We sell pool pumps and filters through dealers, and they keep asking for a cordless robot that owners of private pools can drop in and forget. I want a tracked cleaner that scrubs and vacuums the floor and climbs the walls, down to 3.5 m, in chlorinated or salt water. Plan on 20,000 a year. Works cost should stay under €170, or the dealers can't hit their shelf price.

It should move 10.5 m³/h, hold back anything over 0.2 mm, carry 1 kg of wet debris and travel at 0.15 m/s or better. I want three hours on a charge with an average draw of 54 W. The pack is 25.2 V nominal, because it has to use our existing 29.4 V, 3 A charger, whose lead ends in a two-pin GX12 plug. The electrics must be IP68. People will set it up from a phone at the poolside, so it needs a radio, plus one button that really switches it off. It has to fit a 430 x 400 x 280 mm carton and weigh no more than 9.5 kg. Owners will haul it out by hand with 8 litres still inside, so allow for a 160 N pull. A child's finger (the 5.6 mm jointed test probe) mustn't reach anything that spins fast. Whatever does the scrubbing will wear, and the owner should be able to change it without tools.

We have our own moulding presses, a rubber press, a small machine shop, a sheet-metal cell and an assembly line with leak testing. Around us there are suppliers for castings, sintered and metal-injected parts, extrusions, stampings, springs, foam, die-cut sheet, circuit boards and motors. Use what suits.

---

**What the pool asks**

- Depth: 3.5 m of water presses on anything sealed with 0.35 bar.
- Energy: 54 W x 3 h = 162 Wh.
- Lifting: (8.3 + 8) kg x 9.81 = 160 N at the handle.
- Wall: the weight under water has to be carried by track friction, so the robot must almost float and something must press it on.

**1. Flood the hull and keep one small dry box**

Sealed and dry, hull and top shell would displace over 11 litres. An 8.3 kg robot built that way would float and need ballast. So the hull floods, and motors, cells and boards sit in one box with 4 mm walls. Three foam floats (0.93 litre in all) trim the robot to an estimated 0.12 kg under water.

**2. Let the pump hold it on the wall**

A side-discharge pump would clean but not press. I put a 58 mm propeller upright on the centre line, so its jet leaves through the top and pushes the tracks against the surface. Jet and suction slot give an estimated 4 to 6 N. Against 1.2 N of weight and 0.5 N of drag, the tracks need a friction of 1.7/6 to 1.7/4, or about 0.3 to 0.4, provided the brushes, whose fins take about 1 N a brush of that force, pull too; if they don't, the fins must be softer.

At 10.5 m³/h and 3.2 kPa the water takes 0.0029 x 3,200 = 9 W. The motor gives 0.1 N m at 3,500 rpm, 37 W, and drives directly. Its cap is stainless steel, to pass the heat to the water.

**3. Drive tracks and brushes from two motors**

Separate brush motors would mean five sealed shafts instead of three, and two more 0.4 kg motors; at €170 for the whole robot, that rules them out. Instead each front wheel carries a 64-tooth ring gear of module 2. One 16-tooth pinion drives it and a second, identical one takes power off to a brush.

- Given: 1.5 N m x 4 x 0.9 = 5.4 N m a side.
- Needed: turning on a dry deck at friction 0.7 takes 0.7 x 81 N x 187/4 mm = 2.7 N m, which is 8 N on each track or about 0.7 N m a side, and a brush an estimated 0.3 x 4 = 1.2 N m.
- Speed: 134°/s at the band's 76.75 mm radius is 0.18 m/s.
- Teeth: a peak of 1.8 N m at 16 mm radius is 112 N. Over 7 mm of shared face that is about 27 MPa, modest for PBT-GF30.

The drive pinion's plain bearing sits in the nose of the motor's cap, in line with the seals, so a warped hull can't misalign it. Wheels run on polyethylene bushes on the hull's hollow stubs. Peak torque puts 6.5/0.077 = 84 N on the track and 112 N on the teeth. If they add up to 200 N, 19 mm out, a stub with a section modulus of 890 mm³ sees about 4 MPa.

**4. Size the pack by energy**

Seven cells in series suit the charger. One string of 5 Ah cells holds 126 Wh, or 2.3 h. Seven parallel pairs of 3.2 Ah cells hold 25.2 x 6.4 = 161 Wh, just short of the 162. So I took cells of 3.5 Ah, dearer but of the same size: 25.2 x 7 = 176 Wh. The button goes straight to the protection board, so it switches off whatever the main board does.

**5. Keep 0.35 bar out**

The cover carries over 800 N at full depth (0.228 x 0.105 m x 35 kPa). Eight fore-and-aft ribs keep the pump and the cover's towers upright, since the propeller has only 1 mm of tip gap. Eighteen screws squeeze a 3 mm cord to 2.3 mm. Each shaft passes two lip seals with grease between them. Box and cover are PC-ABS V0, because they hold cells, and the plastic lets the radio's signal through to the antenna on the tub's inner wall.

**6. Dirt in, water out, fingers away**

Water enters a 150 x 25 mm slot 13 mm above the floor, lifts a silicone flap and leaves through nylon mesh of 180 microns. The flap shuts when the pump stops. The basket lifts out under a lid that opens 110°.

The handle is at the front, so the lifted robot hangs tail down and drains through two sprung flaps. Three tail rollers take the pool's edge. Rings above the propeller, inlet slots at most 5.4 mm wide and a sill under the duct keep fingers out.

**7. Brushes that peel off**

A rubber sleeve wraps round each brush core and is held by two dovetails, so it changes from below by hand. Its long fins reach 52.5 mm from an axis 50.1 mm up, and so bend 2.4 mm on the floor.

**Making 20,000 a year**

- Outside panels and hull: ASA for sun and chlorine, injection moulded, with main walls of 3 to 4.3 mm and drafted ribs. Slides form the hull's axle stubs.
- Wheels, rollers, latch: acetal, which runs wet. One wheel moulding serves all four corners, and one pinion all four places; that saves tools.
- Tracks: EPDM, pressed as endless loops 4.2 mm short between centres, so that they sit stretched 1%.
- Pump cap: 316, metal injection moulded. Drive caps: PPS-GF40, moulded.
- Cell links stamped; mesh and insulators die-cut; floats sawn, as they need no mould.
- Bought: motors with stainless shafts, cells, seals, sensors, connectors and stainless screws.

**Assembly and service**

1. Press seals and bearings into the caps and bolt on the motors.
2. Weld and insulate the pack, lay it in the tub, and add tray and boards.
3. Fit the drive cartridges. Plug in the cover's leads while it is held 120 mm up; they have loops for this. Close the box and leak test it.
4. Fit propeller and duct to the box. Fit rollers, flaps and sensors to the hull, then lower the box onto its two pegs. The sensors plug in from outside. No cable crosses a moving joint.
5. Fit brushes, pinions, bushes, wheels, tracks, covers and side plates.
6. Fit side floats and basket, then the finished top with four screws from below. The outlet grille and the charge cap go on last.

**Check against the brief**

- Carton, 430 x 400 x 280 mm: met. 385 wide over the wheel covers, 357 long from track to brush tips, 246 high over the charge cap.
- Mass: met, 8.3 kg as drawn against 9.5 kg.
- Speed: met, 0.18 m/s against 0.15 m/s.
- Filter: missed as drawn. The mesh holds back 180 microns, but the basket's throat stands 0.3 mm clear of the slot's spigot, so some grit can slip past. A rubber lip on the throat must close on the spigot, and be tested with fine sand. Its fixing has to be worked out: glue hardly holds on polypropylene, and in front of the throat the floor has only about 1 mm free for studs.
- Charger: plug and voltage met, with a GX12 socket and seven cells in series (7 x 4.2 = 29.4 V). The charging diode's drop, which keeps the pack short of full, and the protection board's heat at 3 A are to be tested.
- Flow: 10.5 m³/h by design; to be tested with a loaded mesh.
- Three hours at 54 W: missed on paper. 54 W would give 176/54 = 3.3 h; cells of 3.2 Ah would give 161/54 = 2.99 h. But at its full 2 A the pump alone takes 50 W, and the brushes 2 x 1.2 N m x 134°/s = 5.6 W, or about 9 W with the losses of gears (0.9) and motors (17 W out of 24 W). That fills the 176/3 = 59 W that three hours allow, with nothing left for tracks and electronics. The propeller must waste less, and the average draw must then be measured.
- Walls: to be tested in a tank. The trim is a sum of volumes, and each 0.1 kg of error adds 1 N. With a basket full of sand it stays on the floor. Is that good enough for the buyer? More thrust would cost running time.
- Debris, 1 kg: the basket floor's clips are to be tested at 10 N.
- 3.5 m and IP68: missed on paper by the pump's shaft seals; the rest is to be tested. The deck should sag about 0.4 mm. Handbooks allow plain lip seals about 0.2 bar at 3,000 rpm, but the pump's see 0.35 bar at 3,500 rpm; a type rated for that must replace them.
- Chlorinated and salt water: to be tested. Chlorine slowly attacks acetal, so its grade has to be settled. Wet metal is 316, except the flap springs (301), the shaft seals' springs (stainless, grade still open) and the sensor sockets (nickel-plated brass).
- Handle, 160 N: to be tested. In a pull straight up, the two front shell screws take nearly all of it, about 80 N each.
- Finger probe: screen and slots pass, with gaps under 5 mm and of 5.4 mm against 5.6 mm. With lid open and basket out, a finger could slip under the duct's ring, which stands 9 mm over the deck; a sill 4.5 mm high, moulded on the deck, leaves less than 5 mm. The blades lie over 50 mm up round a bend; to be tested with the jointed probe.
- Brush change without tools: met by layout; peel force to be tested.
- Off button: met by circuit; a press opens the protection board's switch, and the pack then gives 12 µA. Phone link: range to be tested.
- Cost: not costed; parts and labour must be added up against the €170. Two drive motors, shared mouldings and snap fits serve it.

Weak spots that must go: the lid's seams have no gaskets, so some water bypasses the basket; they need a soft strip. The lid's rim lies only 0.4 mm over its seat, so the strip's room and the latch's hold against it have to be worked out. Grit also gets in through gaps of 0.5 to 1.4 mm round the drive pinions' hubs, the side plates' clips and the towers of charge socket and button; these need seals too, whose shapes, and drag on the hubs, have to be worked out. The box has no bulkhead, so one failed seal can wet everything, and a wet pack can catch fire. A sealed bulkhead, with a one-way vent for the cells' gas, must part pack and protection board from the shafts; its room, its cost and the robot's trim have to be worked out. The pack has a single fuse, on the protection board, so a short in the leads before it can start a fire. The plus lead and the cell taps need fuses at the cells; their ratings, and room for them where the taps run 2.2 mm apart, have to be worked out.

Still open: the shafts are plain 316, and grit will wear them under the seals; they need a hard coating or sleeve, yet to be chosen. The pump's driver may reach about 120 °C in a warm pool, in one box with the cells; it needs a path for its heat to the water, and must be measured.

The model that follows has none of the changes still called for above. Bulkhead, fuses and the driver's heat path hold up its release for safety's sake; the propeller, the filter's missing seals, and the pump's seals and the shafts' hard surface because the brief asks for what they give.

design.py (build123d, millimetres) builds the pieces and their assembly, and ends with product, the parts list, where each made piece names the folder of its shop programs. Its other words: bodies: what moves as one, the first standing still; joins: how the copies of a body hold; joints: a tree, each at 0 in the pose drawn; after: joints that move first; holds_by: the pair that keeps a setting, or hand, or load; stops: copies that meet at the end of a range; couples: gears, screws, belts and cables; rolls: how it runs on the floor; springs: their two ends; cables: drawn only; order: each copy with the way it comes from, and how far; show: about six seconds of the product at work; comes_out: pulls right out; along: threaded on before the wire is fixed; limbs: a latch, tab or flap that bends as part of its piece; carries: the load of its use; yearly: how many are made in a year; spec: the ratings, loads, sizes and flows of such a product; drives: what moves each axis; tools: tool points with their payload. Part 1 of 4:

FILE: design.py
"""Cordless tracked pool cleaner, 25.2 V, 10.5 m3/h. x runs across, y forward (brush end), z up."""

import functools
import math

from build123d import *


# ---- Running gear
AXLE_Y, AXLE_Z = 93.5, 84
TRACK_X, TRACK_W = 170, 33  # middle of a track, and its width
TRACK_IN, TRACK_OUT = 75, 78.5  # radii of the band; its ribs reach the floor
TRACK_SHORT = 4.2  # a track is moulded and drawn so much shorter between centres than the axles: stretched 1%, it is tight at its longest (+0.5%)
RIBS_ROUND, RIBS_RUN = 36, 14  # rib pitches round a whole wheel, and along one straight
COG_H, COG_W = 5, 25  # the track's inner teeth
WHEEL_X, WHEEL_W, HUB_L = 153, 30, 27
RIM_IN, RIM_OUT, WHEEL_WEB = 66.5, 69.7, 3.5
BUSH_D, BUSH_PLAY, BUSH_FLANGE = 30, 0.3, 1.8
STUB_D, STUB_L, STUB_KEY = 24, 29.3, 3  # hollow axle stubs of the hull
DISC_D, DISC_T = 40, 2.5
COVER_R, COVER_H, PETALS = 72, 9.5, 5
GUIDE_R, GUIDE_T = 74.5, 1.8  # the cover's flange, which flanks the track's teeth on the outside
PLATE_R, PLATE_Z, PLATE_H = 76.5, 74.3, 7.5
CLIP_Z, CLIP_W = 32, 12
HOOK_W, HOOK_L = 8, 11.5  # the cover's four hooks

# ---- Gearing: one ring gear in the front wheel meshes with the drive pinion and the brush pinion
MODULE, RING_TEETH, PINION_TEETH, BACKLASH = 2, 64, 16, 0.4
RING_FACE, GEAR_ROOM, PINION_FACE = 8, 10, 9  # the pinion floats 0.7 each way between its bush and the wheel's web
RATIO = RING_TEETH / PINION_TEETH
MESH_R = MODULE * (RING_TEETH - PINION_TEETH) / 2
DRIVE_ANGLE, BRUSH_ANGLE = 30 * 360 / RING_TEETH, -8 * 360 / RING_TEETH  # from straight ahead
DRIVE_Y, DRIVE_Z = AXLE_Y + MESH_R * math.cos(math.radians(DRIVE_ANGLE)), AXLE_Z + MESH_R * math.sin(math.radians(DRIVE_ANGLE))
BRUSH_Y, BRUSH_Z = AXLE_Y + MESH_R * math.cos(math.radians(BRUSH_ANGLE)), AXLE_Z + MESH_R * math.sin(math.radians(BRUSH_ANGLE))
PINION_X, PINION_HUB, PINION_HUB_D, PINION_SEAT, PINION_WALL = 134, 19, 15, 11, 3
SHAFT_D, SHAFT_FLAT, FLAT_L, BUSH_SEAT, BUSH_GRIP = 8, 7, 12, 19, 3.7

# ---- Brushes
BRUSH_R, BRUSH_X, BRUSH_L, BRUSH_FINS = 52.5, 8, 122, 20  # about 1 N bends a long fin 2.4 on the floor; as one leaves it, the next lands
FIN_ROOT, FIN_TIP, SHORT_FIN_R = 1.6, 0.9, 50  # every other fin is short, and sweeps leaves
CORE_D, CORE_FLANGE, CORE_END, SLEEVE_T = 60, 74, 3, 4
FLOOD_HOLES, FLOOD_D = 8, 10  # in both ends of a drum, so that it fills and drains at once
SLEEVE_SEAM, KEY_ANGLE, KEY_H, KEY_UNDERCUT = 1.2, 15, 2, 0.7  # the sleeve wraps round the core, and a dovetail holds each of its edges
SUPPORT_HUB, SUPPORT_SCREWS, BRUSH_PIN_L = 5, (149, 164), 30
CAP_HOOK_W, CAP_HOOK_L = 10, 11

# ---- Hull
HULL_X = 151
HULL_WALL, SIDE_WALL = 3.5, 3.2
TAIL_R, RIM_X, RIM_R = 75.5, 135, 79.5  # the tail is an arc about the rear axle, with a raised rim beside each track
SEAM_Z, SPLIT_Z = 90, 128  # the hull meets the top shell at the tail, and along the sides
SEAM_GROOVE = 0.9  # across the tail, from rim to rim
KEEL_Z, FLOOR_Z, GUARD_R, GUARD_Z, NOSE_Y = 13, 21.5, 53.9, 104, 175
SLOT_W, SLOT_L, SLOT_Y, SLOT_SPIGOT = 150, 25, -64, (1.6, 6)  # suction slot; wall and height of its spigot in the basket
POSTS, POST_Z = [(133, -141), (138, 146)], 138  # hollow screw posts for the top shell
LIP_Y, LIP_STUDS = -92, (-75, -25, 25, 75)
SENSOR_X, SENSOR_Z, SENSOR_D = 100, 118.5, 12
ROLLERS, ROLLER_Y, ROLLER_Z, ROLLER_D, ROLLER_W = (-81, 0, 81), -126, 20.3, 16, 8
PIN_D = 3
FLAP_X, FLAP_W, FLAP_LOW, FLAP_TOP, FLAP_T, FLAP_SINK = 65, 98, 38.5, 63, 2, 1.6
FLAP_Y, FLAP_Z, KNUCKLE_X, KNUCKLE_W = -171, 72, 40, 12  # its hinges
LEDGE_Y, GUSSETS, GUSSET_PITCH = -173, 5, 17.5
COIL_WIRE, COIL_R, COIL_TURNS, COIL_PITCH, COIL_LEAN, COIL_LEGS, COIL_X = 0.6, 2.3, 6, 0.64, 25, (10.5, 9.1), 36
FLAP_PINS = [(FLAP_X + KNUCKLE_X, 20), (29, 28)]  # middle and length of a flap's outer and inner pin

# ---- Floats (x, y and z limits). With hull and brushes flooded they trim the robot to 0.12 kg under water, acting at its middle.
# On a wall the jet and the slot press it on with 4 to 6 N; against 1.2 N of weight and 0.5 N of drag, the tracks need a friction of 0.3 to 0.4.
NOSE_FLOAT = ((-78, 78), (104, 157), (118, 175.8))
SIDE_FLOAT = ((109.5, 147.5), (-127, -32), (96, 158))

# ---- Top shell and lid
SKIN, TRIM_T = 3.2, 2
LID_GAP, TRIM_END_Y = 0.8, 1.4
PANEL_Z, PUMP_Y, GRILLE_D, GRILLE_Z, COLLAR_R = 224, 12, 66, 228, 38.2
TAIL_CREASE = (-166.5, 123)
BACK = [(-159.6, 145), (-151.5, 154), (-137, 161.5), (-110, 167.5), (-60, 171), (0, 172), (60, 172), (105, 170), (145, 162), (165, 150), (173, 138)]  # the fenders' line (y, z)
# The creases that run round the top, from the skirt inward: (x, y, z) from the middle of the tail to the middle of the nose.
CREASES = {
    "skirt": [(0, -170, 120), (54, -167.5, 121), (101, -155, 144), (128, -130, 158), (140, -89, 163), (143, -45, 165), (143.5, 0, 166), (144, 50, 166), (145, 101, 161), (139, 149, 149), (105, 165, 139), (53, 168.5, 133), (0, 169.5, 132)],
    "first step": [(0, -161.5, 148), (53, -157.5, 152), (95, -148, 162), (123, -125, 173), (138, -86, 180), (141, -45, 181), (142, 0, 180), (142, 50, 180), (141, 99, 178), (132, 139, 174), (99, 160, 168), (51, 167, 166), (0, 168, 166)],
    "first hollow": [(0, -160.5, 151), (52, -156, 155), (92, -146, 165), (116, -123, 177), (127, -85, 184), (129, -44, 187), (130, 0, 187), (130, 50, 186), (130, 98, 185), (125, 137, 181), (96, 159, 179), (50, 166, 179), (0, 167.5, 179)],
    "second step": [(0, -159.5, 154), (51, -154.5, 158), (89, -144.5, 168), (112, -122, 182), (124, -84, 191), (127, -44, 195.5), (128, 0, 196), (128, 50, 195.5), (128, 98, 194.5), (123, 135, 190), (94, 157.5, 190), (49, 164.5, 190), (0, 166.5, 190)],
    "second hollow": [(0, -158, 157), (50, -153, 161), (86, -143, 171), (109, -121, 185), (120, -83, 194), (123, -43, 198.5), (124, 0, 199.5), (124, 50, 199), (124, 97, 198), (119, 133, 195), (91, 155, 194), (48, 163, 194), (0, 165, 194)],
    "shoulder": [(0, -153, 169), (46, -149, 172), (78, -139, 180), (96, -116, 195), (104, -80, 207.5), (108, -42, 214.5), (109, 0, 216.5), (109, 50, 217.5), (109, 95, 218), (104, 130, 219), (80, 150, 220), (42, 159.5, 220), (0, 162, 220)],
    "ridge foot": [(0, -142, 191), (38, -138, 191.5), (62, -126, 195), (77, -104, 202), (86, -74, 212), (91, -39, 217.5), (92, 0, 219), (92, 48, 220), (92, 88, 220), (82, 115, 221), (62, 133, 222), (34, 141, 222), (0, 143, 222)],
    "trim outside": [(0, -138, 202.5), (36, -134, 203.5), (58, -122, 206.5), (71, -101, 212.5), (79, -71, 219), (83, -37, 224.5), (84, 0, 227), (85, 46, 227), (86, 82, 224.5), (75, 108, 224.5), (56, 125, 225), (31, 133, 225), (0, 135, 225)],
    "trim inside": [(0, -117, 212.5), (28, -114, 213), (46, -105, 215), (57, -88, 219.5), (64, -63, 224.5), (68, -33, 228), (71, 0, 229.5), (75, 43, 229.5), (78, 78, 226.5), (67, 102, 226), (48, 116, 226), (26, 123, 226), (0, 125, 226)],
    "panel": [(0, -109, 209), (25, -106, 209.5), (41, -98, 211), (51, -83, 214.5), (58, -60, 219), (62, -31, 222.5), (64, 0, 224), (69, 40, 224), (72, 74, 224), (60, 96, 224), (42, 108, 224), (23, 114, 224), (0, 116, 224)],
}
LID_EDGE = [141, 145, 154, 164, 169, 171, 172, 172, 170, 160, 148, 140, 138]  # height of the lid's rim under each crease point
RECESS_Z, RECESS_W, RECESS_SLOPE, RECESS_Y, TONGUE_Z = 102, 48, 0.7, -153, 125
HAND_Y, HAND_X, HAND_CENTRE, HAND_R, HAND_LIP = 93, 84, -80, 226, 212  # hand opening; its front is an arc about (0, HAND_CENTRE)
GRIP_Z, GRIP_R, GRIP_SCREWS, GRIP_SEAT = 202, 233.3, (-13, 0, 13), 208.5
SCOOP_Z, SCOOP_SCREWS, WINDOW_W = 178, [(26, 83), (95, 112)], 132
LID_PEGS, END_PEGS, PEG_L = [(32, -124, 208), (64, -94.5, 216), (75.5, -35, 226)], [(78.5, 16, 228.5), (80, 46, 228)], 12.5
HINGE_X, HINGE_Y, HINGE_Z, LID_OPEN = 100, 55, 207, 110  # the open lid leans 11 degrees past its balance
NECK_IN, ARM_W, ARM_T, FOOT_Z, FOOT_T, FOOT_SCREWS = 58, 12, 9, 202, 8, (-18, -40)  # gooseneck arms
BLOCK_Z, BLOCK_SCREWS = 206, (86, 98)
LATCH_Z, LATCH_T, LATCH_SCREWS = 158.5, 3, (20, -139)
STRIKE_W, STRIKE_L, STRIKE_H = 44, 3, 1.7  # the bevel on the edge of the recess's floor, on which the latch lands
KEEPER_X = 20  # two ribs of the lid hold the basket down
TOWER_X, TOWER_Y, TOWER_D, NECK_D = 56.5, 68, 28, 22  # charge cap on the left, button on the right
CAP_RING, CAP_NECK, CAP_GROOVE = 20, 20.6, (2.5, 1.4)  # the cap's O-ring 20 x 2 is stretched 3% into a groove, so wide and deep
CAP_D, CAP_H, CAP_RIBS = 29, 19, 28
CAP_FOOT, CAP_SLEEVE, CAP_TAP, CAP_DRILL, SOCKET_D = 1.55, 4.5, 6, 11, 12  # the cap screws onto the socket's M12 x 1 until it meets the nut

# ---- Sealed box
BOX_WALL, BOX_Z, FLANGE_Z, FLANGE_T = 4, 25, 130, 5
BOX_ROWS = [(BOX_Z, 112.3, -15.3, 68.2), (72, 113.1, -16.1, 69), (108, 113.7, -16.7, 87.6), (FLANGE_Z, 114, -17, 88)]  # z, half width, rear, front
FLANGE_W, GASKET_D, GASKET_DEEP, GASKET_WIDE = 13, 3, 2.3, 4
DECK_Z = FLANGE_Z + BOX_WALL
FLANGE_SCREWS = [(x, y) for x in range(-100, 101, 40) for y in (-25, 96)] + [(x, y) for x in (-122, 122) for y in (-14, 14, 80)]
BOX_POSTS = [(x, y) for x in (-82, 82) for y in (-4, 58.5)]
DOWEL_X, DOWEL_Y, DOWEL_D, DOWEL_H = 96, 27, 5, 6  # two pegs of the hull locate the box, one in a hole and one in a slot
PORT_D, PORT_OUT, PORT_LUGS, SPIGOT_L, PORT_T = 43, 51.4, (16, 26.5), 6, 3  # the three motor ports share their sizes
MOTOR_X, PUMP_Z, MOTOR_D, MOTOR_PCD, MOTOR_PILOT, MOTOR_FLOOR = 120, 166, 36, 28, 22, 4.4
GATE_FLAT = 0.3  # on a cap's flange
SEAL_D, SEAL_W, DRIVE_SEAL_W = 16, 7, 4  # rotary shaft seals 8 x 16 x 7 and 8 x 16 x 4: two on each shaft, with grease packed between them
NOSE_L, NOSE_BUSH = 26, (15.1, 17, 10)  # a drive cap's nose, and its plain bearing 15 x 17 x 10 as pressed in
PUMP_D, PUMP_L, PUMP_SHAFT, PROP_D, PROP_BLADES, PROP_PITCH, PROP_H = 42, 66, 35, 58, 3, 31, 17
PROP_SWEEP = 50  # degrees a blade: 10.5 m3/h at 3.2 kPa, 3500 rpm and 0.1 N m
DUCT_D, DUCT_FOOT, DUCT_SCREW, DUCT_SLOTS, DUCT_SLOT_W = 60, 143, 45, 13, 5.4
SILL_R, SILL_T, SILL_GAP = 38, 1.8, 4.5  # a low wall on the deck, so that no 5.6 probe passes under the duct's ring; it clears the flange screws' heads
TURRET_RIBS, TOWER_RIBS = (15, 24), (52, 64)  # x of the deck's ribs that keep the pump and the towers upright under the water's pressure
DECK_RIB_T, DECK_RIB_Y, DECK_RIB_Z = 2.8, (-15, 86), DUCT_FOOT - 0.5  # they reach over the tub's walls and pass under the duct's ring
SCREEN_Z, SCREEN_H, SCREEN_RINGS, SCREEN_T = 210, 4, (6.5, 12.5, 18.5, 24.5), 1.3  # finger guard over the propeller; no gap passes a 5.6 probe
GRILLE_HOOK_W, GRILLE_HOOK_L = 10, 13
PLUG_X, PLUG_Y, PLUG_THREAD, PLUG_NUT, PLUG_L = 78, 8, 10, 12, 32  # the sensors' M8 sockets, M10 x 0.75 in the deck, and their plugs
VALVE_Y, VALVE_THREAD, VALVE_NUT = 70, 12, 18  # relief valve, M12 x 1.5; it vents a failing cell's gas
NUT_WALL, FLAT_RING = 2, 1  # the deck over these nuts, and the sealing rings as squeezed
ANTENNA_X, ANTENNA_Z = -85, 117
SOCKET_Z = PANEL_Z  # the back of the charge socket's panel; GX12 cut-out, 12.2
BUTTON_Z, BUTTON_NECK, BUTTON_BOARD, BUTTON_BOARD_T, BUTTON_FLAT = 224.2, 228.1, 17.6, 1.2, 8.2
BEZEL_Z, BEZEL_SCREW, BEZEL_EAR, BUTTON_FLANGE = 214, 17, 3.5, 1.6
CELL_D, CELL_L, CELL_PITCH, CELL_Y, PACK_Z, HOLDER_D, LINK_T = 18.4, 65, 19.5, -6, 50.7, 21, 0.2
PAPER_SIZE, PAPER_T, PAPER_HOLE, SOLDER_DROP = (134, 32), 0.5, 7, 6  # fish paper over the links; the leads are soldered on through its holes
TAPS_X = [max(-3, min(3, k - 3.5)) * CELL_PITCH for k in range(8)]  # from minus to plus, at the rear and the front in turn
PAPER_HOLES = [(x, SOLDER_DROP) for x in TAPS_X[::2]]
CELLS = [(k * CELL_PITCH, row * CELL_PITCH / 2) for k in range(-3, 4) for row in (-1, 1)]
TRAY_Z, TRAY_T, BOARD_Z, BOARD_Y, BOARD_T = PACK_Z + (CELL_PITCH + HOLDER_D) / 2, 2.5, 79, 8, 1.6
MAIN_X, MAIN_SIZE, GUARD_X, GUARD_SIZE, BOARD_INSET = -35, (140, 36), 72, (68, 36), 4
MAIN_PLUGS = {"battery": (55, -11), "left motor": (12, 14), "right motor": (54.5, 14), "pump": (27, -12.5), "lamps": (-53, 14), "left sensor": (-39, 14), "right sensor": (-28, 14)}
GUARD_PLUGS = {"pack": (20.5, 12.5), "cells": (3.5, 14), "out": (-20, -11), "charger": (-9, -11), "thermistor": (-10.5, 14), "button": (-29.5, -4)}

# ---- Filter basket
BASKET_W, BASKET_L, BASKET_Y, BASKET_Z, BASKET_H, BASKET_WALL, BASKET_R = 208, 102, -92, 38.5, 112, 2.2, 12
PAN_T, THROAT_H, MESH_T, PAN_PIN_Y, PAN_PIN_Z = 2.5, 16, 0.3, 54.5, 3
BAIL_H, CATCH_Z, CATCH_X, CATCH_W, CATCH_ARM = 35, 14, 78, 10, 20  # two clips: place, width of the barb and of the arm
PAN_LIP_H, PAN_LIP_T, THROAT_WALL, CHECK_T, CHECK_WEB = 6, 1.8, 3, 3.2, 1.2

# Pilot and clearance holes of the thread-forming screws, by size
PILOT, CLEAR = {2.9: 2.3, 3.5: 2.8, 4.2: 3.3}, {2.9: 3.2, 3.5: 3.8, 4.2: 4.5}
SIDES = (-1, 1)


# ---------------------------------------------------------------- Features
def lean(height, draft):
    return abs(height) * math.tan(math.radians(draft))


def polar(r, angle):
    return r * math.cos(math.radians(angle)), r * math.sin(math.radians(angle))


def both(points):
    """The points and their mirror images across the middle plane."""
    return [(s * p[0], *p[1:]) for p in points for s in SIDES]


def cone(d, z0, z1, at=(0, 0), draft=0.7):
    """A round boss or hole, d across at z0, that narrows toward z1."""
    base = Plane((*at, z0), z_dir=(0, 0, 1 if z1 > z0 else -1))
    return Solid.make_cone(d / 2, d / 2 - lean(z1 - z0, draft), abs(z1 - z0), base) if draft else Solid.make_cylinder(d / 2, abs(z1 - z0), base)


def bore(d, z0, z1, at=(0, 0)):
    return cone(d, z0, z1, at, 0)


def block(x0, x1, y0, y1, z0, z1):
    return Solid.make_box(abs(x1 - x0), abs(y1 - y0), abs(z1 - z0), Plane((min(x0, x1), min(y0, y1), min(z0, z1))))


def frame(x0, x1, y0, y1, z, r=0):
    """A level rectangle with corners of radius r."""
    x0, x1 = sorted((x0, x1))
    face = Face(Wire.make_polygon([(x0, y0, z), (x1, y0, z), (x1, y1, z), (x0, y1, z)]))
    return (face.fillet_2d(r, face.vertices()) if r else face).outer_wire()


def pad(x0, x1, y0, y1, z0, z1, r=0, draft=0.7):
    """A rib, pad or pocket, of the given outline at z0, that narrows toward z1."""
    e, (x0, x1), (y0, y1) = lean(z1 - z0, draft), sorted((x0, x1)), sorted((y0, y1))
    return Solid.make_loft([frame(x0, x1, y0, y1, z0, r), frame(x0 + e, x1 - e, y0 + e, y1 - e, z1, r and r - e)], ruled=True)


def outline(points):
    """A closed outline in XY. A point is (x, y); [x, y] between two points lies on an arc that joins them."""
    edges, start, through = [], points[0], None
    for p in [*points[1:], points[0]]:
        if isinstance(p, list):
            through = p
            continue
        edges.append(Edge.make_three_point_arc(start, tuple(through), p) if through else Edge.make_line(start, p))
        start, through = p, None
    return Wire(edges)


def prism(points, z0, z1):
    return Solid.extrude(Face(outline(points)).moved(Pos(0, 0, z0)), (0, 0, z1 - z0))


def across(points, x0, x1):
    """A side profile (y, z), drawn out from x0 to x1."""
    return Plane.YZ.location * prism(points, x0, x1)


def lengthwise(points, y0, y1):
    """An end profile (x, z), drawn out from y0 to y1."""
    return Plane.XZ.location * prism(points, -y0, -y1)


def tapered(*levels):
    """A solid through outlines, each given as (points, z)."""
    return Solid.make_loft([outline(points).moved(Pos(0, 0, z)) for points, z in levels], ruled=True)


def turned(points, angle=360):
    """A profile (r, z), turned about Z."""
    return Solid.revolve(Plane.XZ.location * Face(outline(points)), angle, Axis.Z)


def ring_of(shape, count, start=0):
    return [Rot(0, 0, start + k * 360 / count) * shape for k in range(count)]


def sideways(side, x, y, z):
    """The place of a piece whose Z points out of that side of the robot, and whose X points forward."""
    return Plane((side * x, y, z), x_dir=(0, 1, 0), z_dir=(side, 0, 0)).location


def flatted(play, z0, z1, draft=0):
    """The section of an 8 mm shaft with its flat toward +X, with play all round."""
    def section(e):
        r, flat = SHAFT_D / 2 + e, SHAFT_FLAT - SHAFT_D / 2 + e
        half = math.sqrt(r * r - flat * flat)
        return [(flat, -half), (flat, half), [-r, 0]]
    return tapered((section(play), z0), (section(play - lean(z1 - z0, draft)), z1))


def gear_outline(teeth, root, tip, thicker):
    """Involute teeth of 20 degrees, the first along +X; `thicker` is added to each at the pitch circle."""
    pitch = MODULE * teeth / 2
    base = pitch * math.cos(math.radians(20))
    involute = lambda r: math.tan(math.acos(base / r)) - math.acos(base / r)
    half = lambda r: math.degrees((math.pi * MODULE / 2 + thicker) / (2 * pitch) + involute(pitch) - involute(max(r, base)))
    low = max(root, base + 0.1)
    mid, foot, points = (low + tip) / 2, [root] * (root < low), []
    for a in (k * 360 / teeth for k in range(teeth)):
        points += [*(polar(r, a - half(low)) for r in (*foot, low)), list(polar(mid, a - half(mid))), polar(tip, a - half(tip))]
        points += [polar(tip, a + half(tip)), list(polar(mid, a + half(mid))), *(polar(r, a + half(low)) for r in (low, *foot))]
    return points


def cut(*tools):
    add(list(tools), mode=Mode.SUBTRACT, clean=False)


def join(*solids):
    add(list(solids), clean=False)


def keep(solid):
    add(solid, mode=Mode.INTERSECT, clean=False)


# ---------------------------------------------------------------- The stepped top
def loop(points):
    """A smooth closed line through the right half's points and their mirror images."""
    steps = list(range(len(points)))
    right = Edge.make_spline([tuple(p) for p in points], [(points[1][0], 0, 0), (-points[-2][0], 0, 0)], parameters=steps, scale=False)
    left = Edge.make_spline([(-x, y, z) for x, y, z in points[::-1]], [(-points[-2][0], 0, 0), (points[1][0], 0, 0)], parameters=steps, scale=False)
    return Wire([right, left])


def heading(points, j):
    flip = lambda p: Vector(-p[0], p[1], p[2])
    ahead = Vector(*points[j + 1]) if j + 1 < len(points) else flip(points[j - 1])
    return (ahead - (Vector(*points[j - 1]) if j else flip(points[1]))).normalized()


def spread(points, out=0, up=0, level=None):
    """The line moved outward and upward, or laid flat at a level."""
    ways = [heading(points, j).cross(Vector(0, 0, 1)).normalized() for j in range(len(points))]
    return [(x + out * w.X, y + out * w.Y, z + up if level is None else level) for (x, y, z), w in zip(points, ways)]


def top_lines(depth):
    """The creases from the skirt to the outlet, `depth` under the skin. The trim's bed lies below the trim."""
    lines = [spread(points, up=-TRIM_T - 0.2) if "trim" in name else points for name, points in CREASES.items()]
    outlet = [(30 * math.sin(a), PUMP_Y - 30 * math.cos(a), PANEL_Z) for a in map(math.radians, (0, 11, 22, 35, 48, 63, 82, 108, 130, 146, 158, 169, 180))]
    lines = [spread(lines[0], 0.8, level=112), *lines, outlet]
    sunk = []
    for below, line, above in zip(lines, lines[1:], lines[2:]):
        sunk.append([])
        for j, p in enumerate(line):
            p, t = Vector(*p), heading(line, j)
            a, b = (p - Vector(*below[j])).cross(t).normalized(), (Vector(*above[j]) - p).cross(t).normalized()
            sunk[-1].append(tuple(p + (a + b) * (depth / (1 + a.dot(b)))))
    return [spread(lines[0], -depth, level=112 - depth), *sunk, spread(outlet, up=-depth)]


@functools.cache
def top_body(depth=0):
    return Solid.make_loft([loop(line) for line in top_lines(depth)], ruled=True)


def lid_rim():
    return [tuple(Vector(*b) + (Vector(*a) - Vector(*b)) * ((z - b[2]) / (a[2] - b[2]))) for a, b, z in zip(CREASES["skirt"], CREASES["first step"], LID_EDGE)]


def recess(grow, z0=None, y0=-190, y1=RECESS_Y, z1=150):
    """The trough in the tail that holds the lid's tongue and, under it, the fingers."""
    z0 = RECESS_Z - grow if z0 is None else z0
    half = lambda z: RECESS_W / 2 + (z - RECESS_Z) * RECESS_SLOPE + grow * math.hypot(1, RECESS_SLOPE)
    return lengthwise([(-half(z0), z0), (half(z0), z0), (half(z1), z1), (-half(z1), z1)], y0, y1)


def latch_strike():
    """The lid swings the latch in from behind; this bevel takes its tip and leads it over the edge."""
    return across([(RECESS_Y - 2 * STRIKE_L, RECESS_Z + STRIKE_H), (RECESS_Y, RECESS_Z - STRIKE_H), (RECESS_Y, RECESS_Z + STRIKE_H)], -STRIKE_W / 2, STRIKE_W / 2)


def under_lid(up=0):
    """All that lies below the lid's rim and round its tongue."""
    rim = lid_rim()
    lines = [spread(rim, 70, level=60), spread(rim, 70, up), spread(rim, -9, up), spread(CREASES["panel"], level=140)]
    return Solid.make_loft([loop(line) for line in lines], ruled=True).cut(recess(-0.7 - up, TONGUE_Z + up, -260, -140, 165))


def lid_seat(drop=0.4, out=1, ledge=6, floor=130):
    """The room that the top shell leaves for the lid, and the mouth of the basket bay."""
    rim = lid_rim()
    lines = [spread(rim, -ledge - 0.5, level=floor), spread(rim, -ledge, -drop), spread(rim, out, -drop), spread(rim, out + 6, level=240)]
    return Solid.make_loft([loop(line) for line in lines], ruled=True).intersect(block(-200, 200, -200, LID_GAP, 0, 300)).solid()


def trim_band():
    outer, inner = CREASES["trim outside"], CREASES["trim inside"]
    lines = [loop(line) for line in (spread(outer, up=-TRIM_T), outer, inner, spread(inner, up=-TRIM_T))]
    return Solid(Shell([Face.make_surface_from_curves(a, b) for k in range(4) for a, b in zip(lines[k - 1].edges(), lines[k].edges())])).fix()


def peg_wells(pegs):
    """For each peg of a trim: the boss under the skin, and the well and screw hole in it."""
    bosses = [cone(10.4, z - PEG_L - 2, z + 5, (x, y), -0.7) for x, y, z in both(pegs)]
    holes = [h for x, y, z in both(pegs) for h in (cone(6.4, z - PEG_L, z + 8, (x, y), -0.7), bore(CLEAR[2.9], z - PEG_L - 3, z - PEG_L + 1, (x, y)))]
    return bosses, holes


def fender_body(depth=0):
    """The top shell below the steps: the fenders' line drawn across, with the rims beside the tracks."""
    line = [(-169, SEAM_Z), TAIL_CREASE, *BACK, (NOSE_Y, SPLIT_Z)]
    ways = [(Vector(*b) - Vector(*a)).normalized() for a, b in zip([line[0], *line], [*line[1:], line[-1]])]
    line = [(y + depth * w.Y, z - depth * w.X) for (y, z), w in zip(line, ways)]
    corners = [line[-1], (line[-1][0] + 1, 80 - depth), (line[0][0] - 0.7, 80 - depth), line[1]]
    profile = Face(Wire([Edge.make_spline(line[1:]), *(Edge.make_line(a, b) for a, b in zip(corners, corners[1:]))]))
    middle = Plane.YZ.location * Solid.extrude(profile.moved(Pos(0, 0, -160)), (0, 0, 320))
    rim = [(-AXLE_Y - RIM_R - 0.5 + depth, 80 - depth), (-AXLE_Y - RIM_R + depth, SEAM_Z), [-171.2 + depth, 108], (-164 + depth, 127 - depth / 2), (-150, 127 - depth / 2), (-150, 80 - depth)]
    rims = [across(rim, -160, 160).intersect(pad(s * (RIM_X + depth), s * 170, -200, 0, 70, 140)).solid() for s in SIDES]
    return middle.fuse(*rims).intersect(pad(-HULL_X - 0.2 + depth, HULL_X + 0.2 - depth, -200, 200, 70, 180, draft=0.6)).solid().clean()


def below_split(up=0):
    """All that lies under the joint between hull and top shell."""
    return across([(-260, SEAM_Z + up), (-160, SEAM_Z + up), (-140, SPLIT_Z + up), (260, SPLIT_Z + up), (260, -60), (-260, -60)], -260, 260)


def hand_opening(grow, z0, z1, draft=1):
    """The opening behind the handle, `grow` wider than it is at the lip; it widens upward."""
    def level(z):
        e = grow + (z - HAND_LIP) * math.tan(math.radians(draft))
        x, r = HAND_X + e, HAND_R + e
        y = HAND_CENTRE + math.sqrt(r * r - x * x)
        face = Face(outline([(-x, HAND_Y - e), (x, HAND_Y - e), (x, y), [0, HAND_CENTRE + r], (-x, y)]))
        return face.fillet_2d(14 + e, face.vertices()).outer_wire().moved(Pos(0, 0, z))
    return Solid.make_loft([level(z0), level(z1)], ruled=True)


def nose_window(grow=0):
    return Plane.XZ.location * pad(-WINDOW_W / 2 - grow, WINDOW_W / 2 + grow, SCOOP_Z - grow, GRIP_Z + grow, -150, -240, 8, -0.7)


def seam_line(depth):
    """The section (x, z) at the cross seam, from the skirt to the collar, `depth` under the skin."""
    line = [(points[6][0], points[6][2]) for points in top_lines(depth)[1:-1]]
    return [*line, (COLLAR_R - 2.5, line[-1][1])]


def seam_shelf():
    """A lap under the cross seam, so that the pump draws through the basket; the hinge arms pass it."""
    band = lambda depth, y0: lengthwise(seam_line(depth) + seam_line(SKIN + 3)[::-1], y0, 4)
    shelf = band(SKIN + 0.4, -2.5).fuse(band(SKIN - 0.6, LID_GAP - 0.2)).intersect(block(0, 200, -9, 9, 168, 240)).solid()
    halves = shelf.cut(block(HINGE_X - ARM_W / 2 - 0.7, HINGE_X + ARM_W / 2 + 0.7, -9, 9, 190, 240)).clean().solids()
    return [*halves, *(half.mirror(Plane.YZ) for half in halves)]


def tail_groove():
    return block(1 - RIM_X, RIM_X - 1, -AXLE_Y - TAIL_R - 5, -AXLE_Y - TAIL_R + SEAM_GROOVE, SEAM_Z - 1, SEAM_Z + SEAM_GROOVE)


GRIP_AT = [(x, HAND_CENTRE + y) for x, y in (polar(GRIP_R, 90 + a) for a in GRIP_SCREWS)]


def make_top_shell():
    front = lambda y: block(-200, 200, y, 200, 0, 300)
    wells, peg_holes = peg_wells(END_PEGS)
    hanging = [(p, POST_Z, 4.2) for p in both(POSTS)] + [(p, GRIP_SEAT, 3.5) for p in GRIP_AT]
    hanging += [(p, HAND_LIP - 4, 2.9) for p in both(SCOOP_SCREWS)] + [((s * HINGE_X, y), BLOCK_Z, 2.9) for s in SIDES for y in BLOCK_SCREWS]
    with BuildPart() as room:
        join(fender_body(SKIN), top_body(SKIN).intersect(front(0)).solid())
        cut(*wells, *(cone(2 * d + 0.4, z, z + 36, p, -0.6) for p, z, d in hanging))  # screw bosses
        cut(hand_opening(2.5, HAND_LIP, 235))  # the lip round the hand opening
        cut(*(pad(s * HINGE_X - 6, s * HINGE_X + 6, 14, 16.5, HINGE_Z + ARM_T / 2, 225, draft=-0.7) for s in SIDES))  # the open lid's stops
        cut(*(pad(s * (HAND_X + 0.2), s * (HAND_X + 2.4), HAND_Y + 16, 170, HAND_LIP, 235, draft=-0.7) for s in SIDES))  # these close the handle's ends over the scoop
    with BuildPart() as shell:
        join(fender_body(), top_body().intersect(front(LID_GAP)).solid())
        cut(room.part)
        cut(below_split(), lid_seat())
        cut(tail_groove())
        join(recess(2.5, z1=143.5).intersect(fender_body(1)).solid())
        cut(recess(0, y1=RECESS_Y + 1))
        cut(latch_strike())
        join(*seam_shelf())
        cut(bore(2 * COLLAR_R - 2, 200, 240, (0, PUMP_Y)))
        # the outlet's collar; its foot flares to meet the lid's edge, so that the pump draws no water there
        join(Pos(0, PUMP_Y, PANEL_Z) * turned([(COLLAR_R + 0.9, -SKIN - 2), (COLLAR_R + 0.9, 0.2 - SKIN), (COLLAR_R - 0.1, 0.3), (GRILLE_D / 2 + 1, 4), (GRILLE_D / 2 + 0.2, 4), (GRILLE_D / 2 + 0.3, 1), (GRILLE_D / 2 + 3.4, -SKIN - 2)]))
        cut(hand_opening(0, HAND_LIP - 1, 240), nose_window())
        cut(*(bore(TOWER_D + 1, 215, 235, p) for p in both([(TOWER_X, TOWER_Y)])))
        cut(*peg_holes)
        cut(*(cone(PILOT[d], z - 0.01, z + {4.2: 19, 3.5: 11, 2.9: 8.5}[d], p, 0.5) for p, z, d in hanging))
    return shell.part


def make_lid():
    wells, peg_holes = peg_wells(LID_PEGS)
    hanging = [((s * HINGE_X, y), FOOT_Z, 3.5, 9.5) for s in SIDES for y in FOOT_SCREWS] + [(p, LATCH_Z, 2.9, 20) for p in both([LATCH_SCREWS])]
    with BuildPart() as room:
        join(top_body(SKIN))
        cut(*wells, *(cone(2 * d + 0.4, z, z + 50, p, -0.6) for p, z, d, _ in hanging))  # screw bosses
        cut(*(pad(x - 0.8, x + 0.8, y - 21, y + 10, LATCH_Z + 0.2, 215, draft=-0.55) for x, y in both([LATCH_SCREWS])))  # gussets back the latch's foot
        cut(*(pad(s * KEEPER_X - 0.9, s * KEEPER_X + 0.9, BASKET_Y - 8, BASKET_Y + 8, BASKET_Z + BASKET_H + BAIL_H + 0.4, 225, draft=-0.55) for s in SIDES))
    with BuildPart() as lid:
        join(top_body())
        cut(room.part)
        cut(block(-200, 200, -LID_GAP, 200, 0, 300), bore(2 * COLLAR_R + 2.6, 200, 240, (0, PUMP_Y)))
        cut(under_lid())
        cut(*peg_holes, *(cone(PILOT[d], z - 0.01, z + deep, p, 0.5) for p, z, d, deep in hanging))
    return lid.part


def trim_piece(within, pegs):
    with BuildPart() as trim:
        join(trim_band())
        keep(within)
        join(*(cone(6, z - PEG_L, z + 6, (x, y), -0.6).intersect(trim_underside()).solid() for x, y, z in pegs))  # pegs
        cut(*(cone(PILOT[2.9], z - PEG_L - 0.01, z - PEG_L + 9.5, (x, y), 0.5) for x, y, z in pegs))
    return trim.part


@functools.cache
def trim_underside(up=0.8):
    """All that lies under the trim, to `up` above its underside."""
    outer, inner = spread(CREASES["trim outside"], up=up - TRIM_T), spread(CREASES["trim inside"], up=up - TRIM_T)
    beyond = lambda a, b: [tuple(Vector(*p) + (Vector(*p) - Vector(*q)) * 0.2) for p, q in zip(a, b)]
    outer, inner = beyond(outer, inner), beyond(inner, outer)
    lines = [spread(outer, 90, level=150), spread(outer, 90), outer, inner, [(x / 3, y / 3, 220) for x, y, _ in inner]]
    return Solid.make_loft([loop(line) for line in lines], ruled=True)


def make_lid_trim():
    return trim_piece(block(-120, 120, -160, -LID_GAP, 180, 240), both(LID_PEGS))


def make_right_trim_end():
    return trim_piece(block(0, 120, TRIM_END_Y, HAND_Y - 1, 180, 240), END_PEGS)


def make_left_trim_end():
    with BuildPart() as trim:
        add(make_right_trim_end())
        mirror(about=Plane.YZ, mode=Mode.REPLACE)
    return trim.part


def make_handle_grip():
    """A curved channel that closes the handle from below."""
    r0, r1, top, span = HAND_R, HAND_R + 13, HAND_LIP - 0.2, 34
    section = [(r0, top), (r0 + 0.2, GRIP_Z + 2.5), (r0 + 2.5, GRIP_Z), (r1 - 2.5, GRIP_Z), (r1 - 0.2, GRIP_Z + 2.5), (r1, top),
               (r1 - 2, top), (r1 - 2.3, GRIP_Z + 3.4), (r1 - 3.3, GRIP_Z + 2.4), (r0 + 3.3, GRIP_Z + 2.4), (r0 + 2.3, GRIP_Z + 3.4), (r0 + 2, top)]
    with BuildPart() as grip:
        join(Pos(0, HAND_CENTRE) * Rot(0, 0, 90 - span / 2) * turned(section, span))
        join(*(cone(10.6, GRIP_Z + 1, GRIP_SEAT, p) for p in GRIP_AT))
        cut(*(cone(7.3, GRIP_Z - 1, GRIP_SEAT - 2.5, p) for p in GRIP_AT), *(bore(CLEAR[3.5], GRIP_Z, top, p) for p in GRIP_AT))
    return grip.part


def scoop_body(grow, top):
    e = lean(HAND_LIP - SCOOP_Z, 2)
    return pad(-HAND_X - grow + e, HAND_X + grow - e, HAND_Y - grow + e, 220, SCOOP_Z - grow, top, 13 + grow, -2)


def make_hand_scoop():
    """It walls the hand's room off from the suction side."""
    top, ears = HAND_LIP - 0.2, both(SCOOP_SCREWS)
    with BuildPart() as scoop:
        join(scoop_body(2.2, top))
        join(*(pad(x - 6, x + 6, y - 5, HAND_Y, HAND_LIP - 6.5, HAND_LIP - 4, 3) if abs(x) < 50 else pad(math.copysign(HAND_X - 3, x), x + math.copysign(5, x), y - 5, y + 6, HAND_LIP - 6.5, HAND_LIP - 4, 3) for x, y in ears))
        cut(scoop_body(0, top + 1))
        keep(top_body(SKIN + 0.4))
        cut(*(bore(CLEAR[2.9], 200, top, p) for p in ears))
    return scoop.part


# The hinge arms and blocks stand about the hinge's axis; X is along it.
def make_hinge_arm():
    """A gooseneck of I section that swings the lid up and over the fixed shell."""
    foot, mid, end = FOOT_Z - HINGE_Z, NECK_IN + ARM_T / 2, FOOT_SCREWS[1] - 5 - HINGE_Y
    near, far = (y - HINGE_Y for y in FOOT_SCREWS)

    def side(e):
        """The arm's outline, e inside its edge."""
        r0, r1, t, low, sole = NECK_IN + e, NECK_IN + ARM_T - e, ARM_T / 2 - e, 180 + LID_OPEN, foot - FOOT_T + e
        along, square = Vector(*polar(1, low)), Vector(*polar(1, low + 90))
        at = lambda a, b: tuple(along * a + square * b)[:2]
        return [at(0, t), at(math.sqrt(r1 * r1 - t * t), t), list(polar(r1, 235)), (-math.sqrt(r1 * r1 - sole * sole), sole), (end + e, sole), (end + e, foot - e),
                (-math.sqrt(r0 * r0 - (foot - e) ** 2), foot - e), list(polar(r0, 235)), at(math.sqrt(r0 * r0 - t * t), -t), at(0, -t)]

    def groove(w, last=181.5 + LID_OPEN):
        return [polar(mid - w, 187.5), list(polar(mid - w, 230)), polar(mid - w, last), polar(mid + w, last), list(polar(mid + w, 230)), polar(mid + w, 187.5)]
    pocket = lambda s, y0, y1, web, h: Plane.YZ.location * pad(y0, y1, foot - FOOT_T / 2 - h, foot - FOOT_T / 2 + h, s * ARM_W / 2, s * web)
    with BuildPart() as arm:
        join(*(Plane.YZ.location * tapered((side(0), 0), (side(0.07), s * ARM_W / 2)) for s in SIDES))
        join(*(sideways(s, 0, 0, 0) * cone(11, 0, ARM_W / 2) for s in SIDES))
        cut(*(Plane.YZ.location * tapered((groove(1.8), s * 1.4), (groove(1.9), s * ARM_W / 2)) for s in SIDES))
        cut(*(Plane.YZ.location * Rot(0, 0, 180 + LID_OPEN) * pad(6, mid, -1.5, 1.5, s * ARM_W / 2, s * 1.4) for s in SIDES))
        cut(*(pocket(s, *size) for s in SIDES for size in ((end + 1.5, -mid, 3.8, 1.6), (far + 4, near - 4, 1.4, 1.4), (near + 4, -mid, 1.4, 1.4))))
        cut(sideways(1, 0, 0, 0) * bore(3.95, -10, 10), *(bore(CLEAR[3.5], foot - FOOT_T - 0.1, 0, (0, y)) for y in (near, far)))
    return arm.part


def make_hinge_block():
    """A clevis under the fixed shell."""
    top, inner, end = BLOCK_Z - HINGE_Z, ARM_W / 2 + 0.3, BLOCK_SCREWS[1] - HINGE_Y + 5
    with BuildPart() as clevis:
        join(*(pad(s * inner, s * (inner + 3), -5, end, -4.5, 4.2) for s in SIDES))
        join(pad(-inner - 1, inner + 1, 9, end - 0.5, -4.5, top))
        cut(sideways(1, 0, 0, 0) * bore(4.25, -12, 12), *(bore(CLEAR[2.9], -10, 5, (0, y - HINGE_Y)) for y in BLOCK_SCREWS))
    return clevis.part


LATCH_Y = RECESS_Y + 0.4  # the leaf's rear face


def make_latch():
    """A leaf and a roof that close the finger recess against the suction; its hook reaches 2.2 in under the recess's floor, with a lead-in of 45 degrees."""
    y0, y1, hook, end, roof = LATCH_Y, LATCH_Y + LATCH_T, RECESS_Z - 2.7, LATCH_SCREWS[1] + 10, TONGUE_Z + 3
    half = lambda z: RECESS_W / 2 + (z - RECESS_Z) * RECESS_SLOPE - 0.6
    side = [(y0, LATCH_Z), (y0, hook), (y0 - 2.6, hook), (y0 - 2.6, hook - 0.8), (y1 - 0.5, hook - 5.9), (y1, hook - 5.9), (y1, LATCH_Z - 1), (y0 + 1, LATCH_Z)]
    face = [(20, 90), (20, hook), (half(RECESS_Z), RECESS_Z), (half(roof + 2), roof + 2), (30, roof + 12), (30, 170)]
    with BuildPart() as latch:
        join(across(side, -50, 50))
        keep(lengthwise(face + [(-x, z) for x, z in face[::-1]], -170, -120))
        join(Plane.XZ.location * pad(-30, 30, LATCH_Z - LATCH_T - 0.13, LATCH_Z + 0.13, -y0 - 1, -end, draft=0.55))  # its foot
        inside_tongue = prism([(-45, y1), (-45, -161.4), [0, -162.8], (45, -161.4), (45, y1)], roof - 1, roof + 3)
        join((Plane.XZ.location * pad(-half(roof), half(roof), roof, roof + 1.9, -y0 - 1, 166, draft=0.55)).intersect(inside_tongue).solid())
        cut(*(bore(CLEAR[2.9], 150, 165, p) for p in both([LATCH_SCREWS])))
    return latch.part


def make_grille():
    r, top, pilot, w, ledge = GRILLE_D / 2, 3.5, DUCT_D / 2 - 0.25, GRILLE_HOOK_W / 2, -GRILLE_HOOK_L
    hook = [(r - 5.2, 0.5), (r - 5, ledge - 3.5), (r - 3.9, ledge - 3.5), (r - 2.3, ledge - 0.8), (r - 2.3, ledge), (r - 3.6, ledge), (r - 3.6, 0.5)]
    with BuildPart() as grille:
        join(turned([(r, 0), (r, 2.2), (r - 1.2, top), (r - 4.2, top), (r - 5.2, 2.7), (r - 5.3, 0), (r - 5.2, -2.5), (pilot - 0.5, -2.5), (pilot, -1.5), (pilot, 0)]))
        cut(pad(-r, r, -w - 1.5, w + 1.5, -3, 0))
        join(*ring_of(lengthwise(hook, -w, w).intersect(pad(0, r, -w, w, 1, -20)).solid(), 2))  # they catch in the duct's windows
        join(turned([(15, 0), (17.4, 0), (17.2, top - 0.5), (15.2, top - 0.5)]), turned([(4, 0), (6.5, 0), (6.3, top - 0.5), (4.2, top - 0.5)]))
        join(*ring_of(pad(5.5, r - 4, -1.1, 1.1, 0, top - 0.6, draft=3), 8))
    return grille.part


def make_charge_cap():
    r, neck, roof = CAP_D / 2, CAP_NECK / 2, CAP_H - 2
    with BuildPart() as cap:
        join(turned([(r - 0.9, CAP_FOOT), (r - 1.1, CAP_H - 3), (r - 4, CAP_H), (1.6, CAP_H), (1.5, CAP_H + 2), (0, CAP_H + 2), (0, roof), (neck - 0.2, roof), (neck, roof - 0.4), (neck + 0.2, CAP_FOOT)]))
        join(turned([(1, CAP_H + 1.8), (3, CAP_H + 1.8), (2.9, CAP_H + 3), (0, CAP_H + 3), (0, CAP_H + 1.9)]))  # stud for a tether
        join(*ring_of(tapered(([(r - 2, -0.85), (r, -0.7), (r, 0.7), (r - 2, 0.85)], CAP_FOOT), ([(r - 2, -0.7), (r - 0.2, -0.55), (r - 0.2, 0.55), (r - 2, 0.7)], CAP_H - 4),
                              ([(r - 3, -0.65), (r - 2, -0.5), (r - 2, 0.5), (r - 3, 0.65)], CAP_H - 2.3)), CAP_RIBS))
        join(cone(SOCKET_D + 4, roof + 0.1, CAP_SLEEVE))
        cut(cone(CAP_DRILL, CAP_SLEEVE, roof, draft=0.55), bore(SOCKET_D, 0, CAP_SLEEVE + CAP_TAP))
    return cap.part


def make_button_bezel():
    """A sleeve that clamps the button's skin; two screws under the panel draw it down on the tower's shoulder."""
    neck, panel, seat, reach = NECK_D / 2, PANEL_Z - BEZEL_Z, BUTTON_NECK + BUTTON_FLANGE - BEZEL_Z, BEZEL_SCREW + 5
    with BuildPart() as bezel:
        join(turned([(neck + 0.3, 0), (TOWER_D / 2 + 0.1, 0), (TOWER_D / 2, panel), (neck + 1.8, panel), (neck + 1.65, seat + 0.6), (neck + 0.6, seat + 1.8), (7.8, seat + 1.8), (7.8, seat), (neck + 0.1, seat)]))
        join(pad(-reach, reach, -8, 8, 0, BEZEL_EAR, 6).cut(bore(TOWER_D - 2, -1, panel)))
        cut(*(bore(CLEAR[2.9], -1, BEZEL_EAR + 1, (s * BEZEL_SCREW, 0)) for s in SIDES))
    return bezel.part


def make_button_skin():
    """The lamps shine through it. Its flange, 2 thick, is squeezed to 1.6; its skirt holds the board down.

    Its plunger stands 0.3 off the switch, which is 2.5 high and takes 2.6 N; 3.5 m of water press it with 0.6 N.
    """
    board = BUTTON_Z + BUTTON_BOARD_T - BUTTON_NECK
    with BuildPart() as skin:
        join(turned([(0, 0.3), (2, 0.3), (2.2, 2.4), (5.5, 2.1), (6.4, 0), (7.8, 0), (7.9, board), (8.8, board), (8.85, 0), (10.6, 0), (10.6, 2), (7.5, 2), (7.3, 3.8), (6.5, 4.3), (0, 4.6)]))
    return skin.part


# ---------------------------------------------------------------- Hull
def on_tail(r, z):
    """The point (y, z) of an arc of radius r about the rear axle."""
    return -AXLE_Y - math.sqrt(r * r - (AXLE_Z - z) ** 2), z


def tail(r, keel):
    return [(-AXLE_Y - r - 0.8, SPLIT_Z + 5), on_tail(r, AXLE_Z - 2), list(on_tail(r, 45)), on_tail(r, keel)]

def tub_profile(d):
    """The hull's side view, d inside its skin: tail, keel, floor, the guard over the brushes, and the nose."""
    r, slant = GUARD_R + d, d * 0.4
    guard = [(BRUSH_Y - r - 0.6, FLOOR_Z + d), (BRUSH_Y - r, BRUSH_Z + 1), [BRUSH_Y - r * math.sqrt(0.5), BRUSH_Z + r * math.sqrt(0.5)], (BRUSH_Y, GUARD_Z + d)]
    return [*tail(TAIL_R - d, KEEL_Z + d), (-40 - slant, KEEL_Z + d), (-30 - slant, FLOOR_Z + d), *guard, (NOSE_Y - 0.6 - d, GUARD_Z + d), (NOSE_Y + 0.1 - d, SPLIT_Z + 5 + d)]


def rim_profile(d):
    r = RIM_R - d
    return [(-AXLE_Y - r - 0.6, SPLIT_Z + 5), on_tail(r, AXLE_Z - 2), list(on_tail(r - 1.2, 45)), on_tail(r - 2.4, KEEL_Z + d), (-110, KEEL_Z + d), (-110, SPLIT_Z + 5)]


def hull_inside(z):
    """Half the inner width at height z."""
    return HULL_X - SIDE_WALL + math.copysign(lean(z - SPLIT_Z, 0.55), z - SPLIT_Z)


@functools.cache
def hull_body(d=0):
    rims = [across(rim_profile(d), -HULL_X, HULL_X).intersect(pad(s * (RIM_X + d), s * 170, -200, 0, 140, 0)).solid() for s in SIDES]
    body = across(tub_profile(d), -HULL_X, HULL_X).fuse(*rims)
    half = hull_inside(140) + HULL_WALL - d
    return (body.intersect(pad(-half, half, -220, 220, 140, 0, draft=0.55)) if d else body).solid().clean()


def tail_band(r0, r1, z0, z1, x0, x1):
    """A patch of the tail between two radii, cut level at the top and the bottom."""
    return across([on_tail(r0, z0), on_tail(r1, z0), list(on_tail(r1, (z0 + z1) / 2)), on_tail(r1, z1), on_tail(r0, z1), list(on_tail(r0, (z0 + z1) / 2))], x0, x1)


def pin_seat(x0, x1, depth):
    """A keyhole along X that opens toward -Z; a 3 mm pin snaps past its throat."""
    r, throat = PIN_D / 2, PIN_D / 2 - 0.2
    low = -math.sqrt(r * r - throat * throat)
    return across([(throat, low), [0, r], (-throat, low), (-r - 0.2, low - 1.2), (-r - 0.3, -depth), (r + 0.3, -depth), (r + 0.2, low - 1.2)], x0, x1)


KNUCKLES = [s * FLAP_X + k * KNUCKLE_X for s in SIDES for k in SIDES]
BASKET_SEAT = BASKET_Z - PAN_T


def throat(grow, z0, z1, draft, y=SLOT_Y):
    return pad(-SLOT_W / 2 - grow, SLOT_W / 2 + grow, y - SLOT_L / 2 - grow, y + SLOT_L / 2 + grow, z0, z1, 3 + grow, draft)


def well(x, r, width):
    """The housing of a tail roller."""
    arch = across([(r, 0), [0, r], (-r, 0), (-r - 0.4, -14), (r + 0.4, -14)], -20, 20)
    return Pos(x, ROLLER_Y, ROLLER_Z) * arch.intersect(pad(-width / 2 - 0.2, width / 2 + 0.2, -30, 30, -15, 15)).solid()


def drain_ports():
    return [tail_band(TAIL_R - HULL_WALL - 0.3, TAIL_R + 3, FLAP_LOW + 2.5, FLAP_TOP - 3, x + k * 3, x + k * (FLAP_W / 2 - 3)) for x in (-FLAP_X, FLAP_X) for k in SIDES]


def side_holes(s):
    """Windows for the side plate's clips, a free way for the drive pinion's hub, and the seat of the brush pinion's bush."""
    windows = [block(s * (hull_inside(AXLE_Z + k * CLIP_Z) - 0.3), s * (HULL_X + 1), -CLIP_W / 2 - 0.3, CLIP_W / 2 + 0.3, AXLE_Z + k * (CLIP_Z - 2.5), AXLE_Z + k * (CLIP_Z + 0.45)) for k in SIDES]
    return [*windows, *(sideways(s, HULL_X, y, z) * bore(d, -BUSH_GRIP - 0.1, 1) for d, y, z in ((PINION_HUB_D + 2, DRIVE_Y, DRIVE_Z), (BUSH_SEAT, BRUSH_Y, BRUSH_Z)))]


def sensor_holes():
    return [Pos(s * SENSOR_X, NOSE_Y, SENSOR_Z) * Rot(90, 0, 0) * bore(SENSOR_D, -1, HULL_WALL + 0.8) for s in SIDES]


def hull_room():
    """The inside of the hull, less what stands in it."""
    with BuildPart() as room:
        join(hull_body(HULL_WALL))
        cut(*(cone(14.4, POST_Z, KEEL_Z, p, -0.55) for p in both(POSTS)))
        cut(throat(3.6, KEEL_Z, BASKET_SEAT, 0.7), throat(SLOT_SPIGOT[0], BASKET_SEAT - 0.1, BASKET_SEAT + SLOT_SPIGOT[1], 4))
        cut(*(well(x, ROLLER_D / 2 + 3.5, ROLLER_W + 6) for x in ROLLERS), *(pad(x - 13, x + 13, ROLLER_Y - 4.3, ROLLER_Y + 4.3, KEEL_Z, ROLLER_Z + 4) for x in ROLLERS))
        # ribs that stiffen the floor and the guard
        cut(*(pad(x - 1.2, x + 1.2, -140, -36, KEEL_Z, KEEL_Z + 13) for x in (-112, -92, 92, 112)))
        cut(*(pad(x - 1.2, x + 1.2, 108, NOSE_Y, 95, GUARD_Z + 14) for x in (-120, -72, -24, 24, 72, 120)))
        # ribs behind the rear axles, which also carry the side floats
        cut(*(pad(s * 126, s * 150, k * 9 - AXLE_Y - 1.7, k * 9 - AXLE_Y + 1.7, KEEL_Z, SIDE_FLOAT[2][0], draft=0.55) for s in SIDES for k in SIDES))
        # ribs that carry and guide the basket
        cut(*(pad(x - 1.2, x + 1.2, -150, -105, KEEL_Z, BASKET_SEAT) for x in (-50, 50)))
        cut(*(pad(s * (BASKET_W / 2 + 2.8), s * 150, y - 1.4, y + 1.4, KEEL_Z, 62, draft=0.55) for s in SIDES for y in (-112, -72)))
        cut(*(pad(x - 1.3, x + 1.3, BASKET_Y + BASKET_L / 2 + 2.8, -22, KEEL_Z, 48, draft=0.55) for x in (-40, 40)))
        cut(*(pad(x - 1.3, x + 1.3, -175, BASKET_Y - BASKET_L / 2 - 2.8, KEEL_Z, 66, draft=0.55) for x in (-65, 65)))
    return room.part


def make_hull():
    with BuildPart() as hull:
        join(hull_body())
        for s in SIDES:  # the cheeks carry the front axles past the brushes
            cheek = [(-60, KEEL_Z), (AXLE_Y + 25.7, KEEL_Z), [AXLE_Y + TAIL_R * math.cos(0.6), AXLE_Z - TAIL_R * math.sin(0.6)], (AXLE_Y + TAIL_R, AXLE_Z), (NOSE_Y - 0.6, GUARD_Z), (NOSE_Y - 0.6, GUARD_Z + 1), (-60, GUARD_Z + 1)]
            join(across(cheek, s * 140, s * HULL_X).intersect(pad(s * (HULL_X - 3.7), s * 170, -200, 200, GUARD_Z + 1, 0, draft=0.55)).solid())
        cut(hull_room())
        keep(below_split())
        join(*(cone(14.4, POST_Z, 85 if p[1] < 0 else 120, p, -0.55) for p in both(POSTS)))
        join(*(cone(14.4, POST_Z, POST_Z + 2.5, p).cut(cone(9.1, POST_Z, POST_Z + 2.5, p, -6)) for p in both(POSTS)))  # rims that centre the top shell's bosses
        cut(*(cone(9.4, POST_Z - 3, 0 if p[1] < 0 else GUARD_Z - 1, p, -0.55) for p in both(POSTS)), *(bore(CLEAR[4.2], POST_Z - 4, POST_Z + 1, p) for p in both(POSTS)))
        cut(throat(0, BASKET_SEAT + SLOT_SPIGOT[1] + 1, 0, -0.7))
        cut(*(well(x, ROLLER_D / 2 + 1, ROLLER_W + 1) for x in ROLLERS), *(Pos(x, ROLLER_Y, ROLLER_Z) * pin_seat(-10.2, 10.2, 12) for x in ROLLERS))
        # drain ports in sunk seats, hinge pockets and hinge lugs
        for x in (-FLAP_X, FLAP_X):
            cut(tail_band(TAIL_R - FLAP_SINK, TAIL_R + 3, FLAP_LOW - 0.6, FLAP_TOP + 0.8, x - FLAP_W / 2 - 0.6, x + FLAP_W / 2 + 0.6))
        cut(*drain_ports())
        cut(*(tail_band(TAIL_R - FLAP_SINK, TAIL_R + 3, FLAP_TOP, AXLE_Z - 2.5, x - KNUCKLE_W / 2 - 0.4, x + KNUCKLE_W / 2 + 0.4) for x in KNUCKLES))
        (outer, inner), gap = ((x - length / 2, x + length / 2) for x, length in FLAP_PINS), KNUCKLE_W / 2 + 0.5
        near, far = FLAP_X - KNUCKLE_X, FLAP_X + KNUCKLE_X
        lugs = [(outer[0] - 1.8, far - gap), (far + gap, outer[1] + 1.8), (inner[0] - 1.8, near - gap), (near + gap, near + gap + 3.2), (COIL_X + COIL_TURNS * COIL_PITCH + 0.6, inner[1] + 1.8)]
        join(*(Plane.XZ.location * pad(s * a, s * b, FLAP_Z - 3.6, FLAP_Z + 3.6, 166, -FLAP_Y + 2.2) for a, b in lugs for s in SIDES))
        for s in SIDES:  # the seats are closed at their ends, so that the pins can't walk out
            cut(*(Pos(s * x, FLAP_Y, FLAP_Z) * Rot(-90, 0, 0) * pin_seat(-length / 2 - 0.2, length / 2 + 0.2, 5) for x, length in FLAP_PINS))
        for s in SIDES:
            for y in (-AXLE_Y, AXLE_Y):  # axle stubs with two keys and a screw boss
                stub = cone(STUB_D, -0.5, STUB_L, draft=0.55).fuse(pad(-STUB_D / 2 - 1.2, STUB_D / 2 + 1.2, -STUB_KEY / 2, STUB_KEY / 2, -0.5, STUB_L - 1, draft=0.55))
                hollow = cone(STUB_D - 5, STUB_L, 0, draft=0.55).cut(cone(8.8, STUB_L, 0, draft=-0.55))
                join(sideways(s, HULL_X, y, AXLE_Z) * stub.cut(hollow, cone(PILOT[4.2], STUB_L, 0, draft=0.5)))
            cut(*side_holes(s))
        cut(*sensor_holes())
        dowel = turned([(0, -0.5), (DOWEL_D / 2, -0.5), (DOWEL_D / 2 - 0.06, DOWEL_H - 1), (DOWEL_D / 2 - 0.9, DOWEL_H), (0, DOWEL_H)])
        join(*(Pos(s * DOWEL_X, DOWEL_Y, BOX_Z) * dowel for s in SIDES))
        cut(*(bore(CLEAR[4.2], FLOOR_Z - 1, BOX_Z + 1, p) for p in BOX_POSTS), *(bore(3.4, KEEL_Z - 1, KEEL_Z + 4, (x, LIP_Y)) for x in LIP_STUDS))
        cut(*(bore(CLEAR[3.5], GUARD_Z - 1, GUARD_Z + 4, (0, y)) for y in SUPPORT_SCREWS))
    return hull.part


def foam_float(limits):
    with BuildPart() as foam:
        Box(*(high - low for low, high in limits))
    return foam.part


def make_nose_float():
    return foam_float(NOSE_FLOAT)


def make_side_float():
    return foam_float(SIDE_FLOAT)
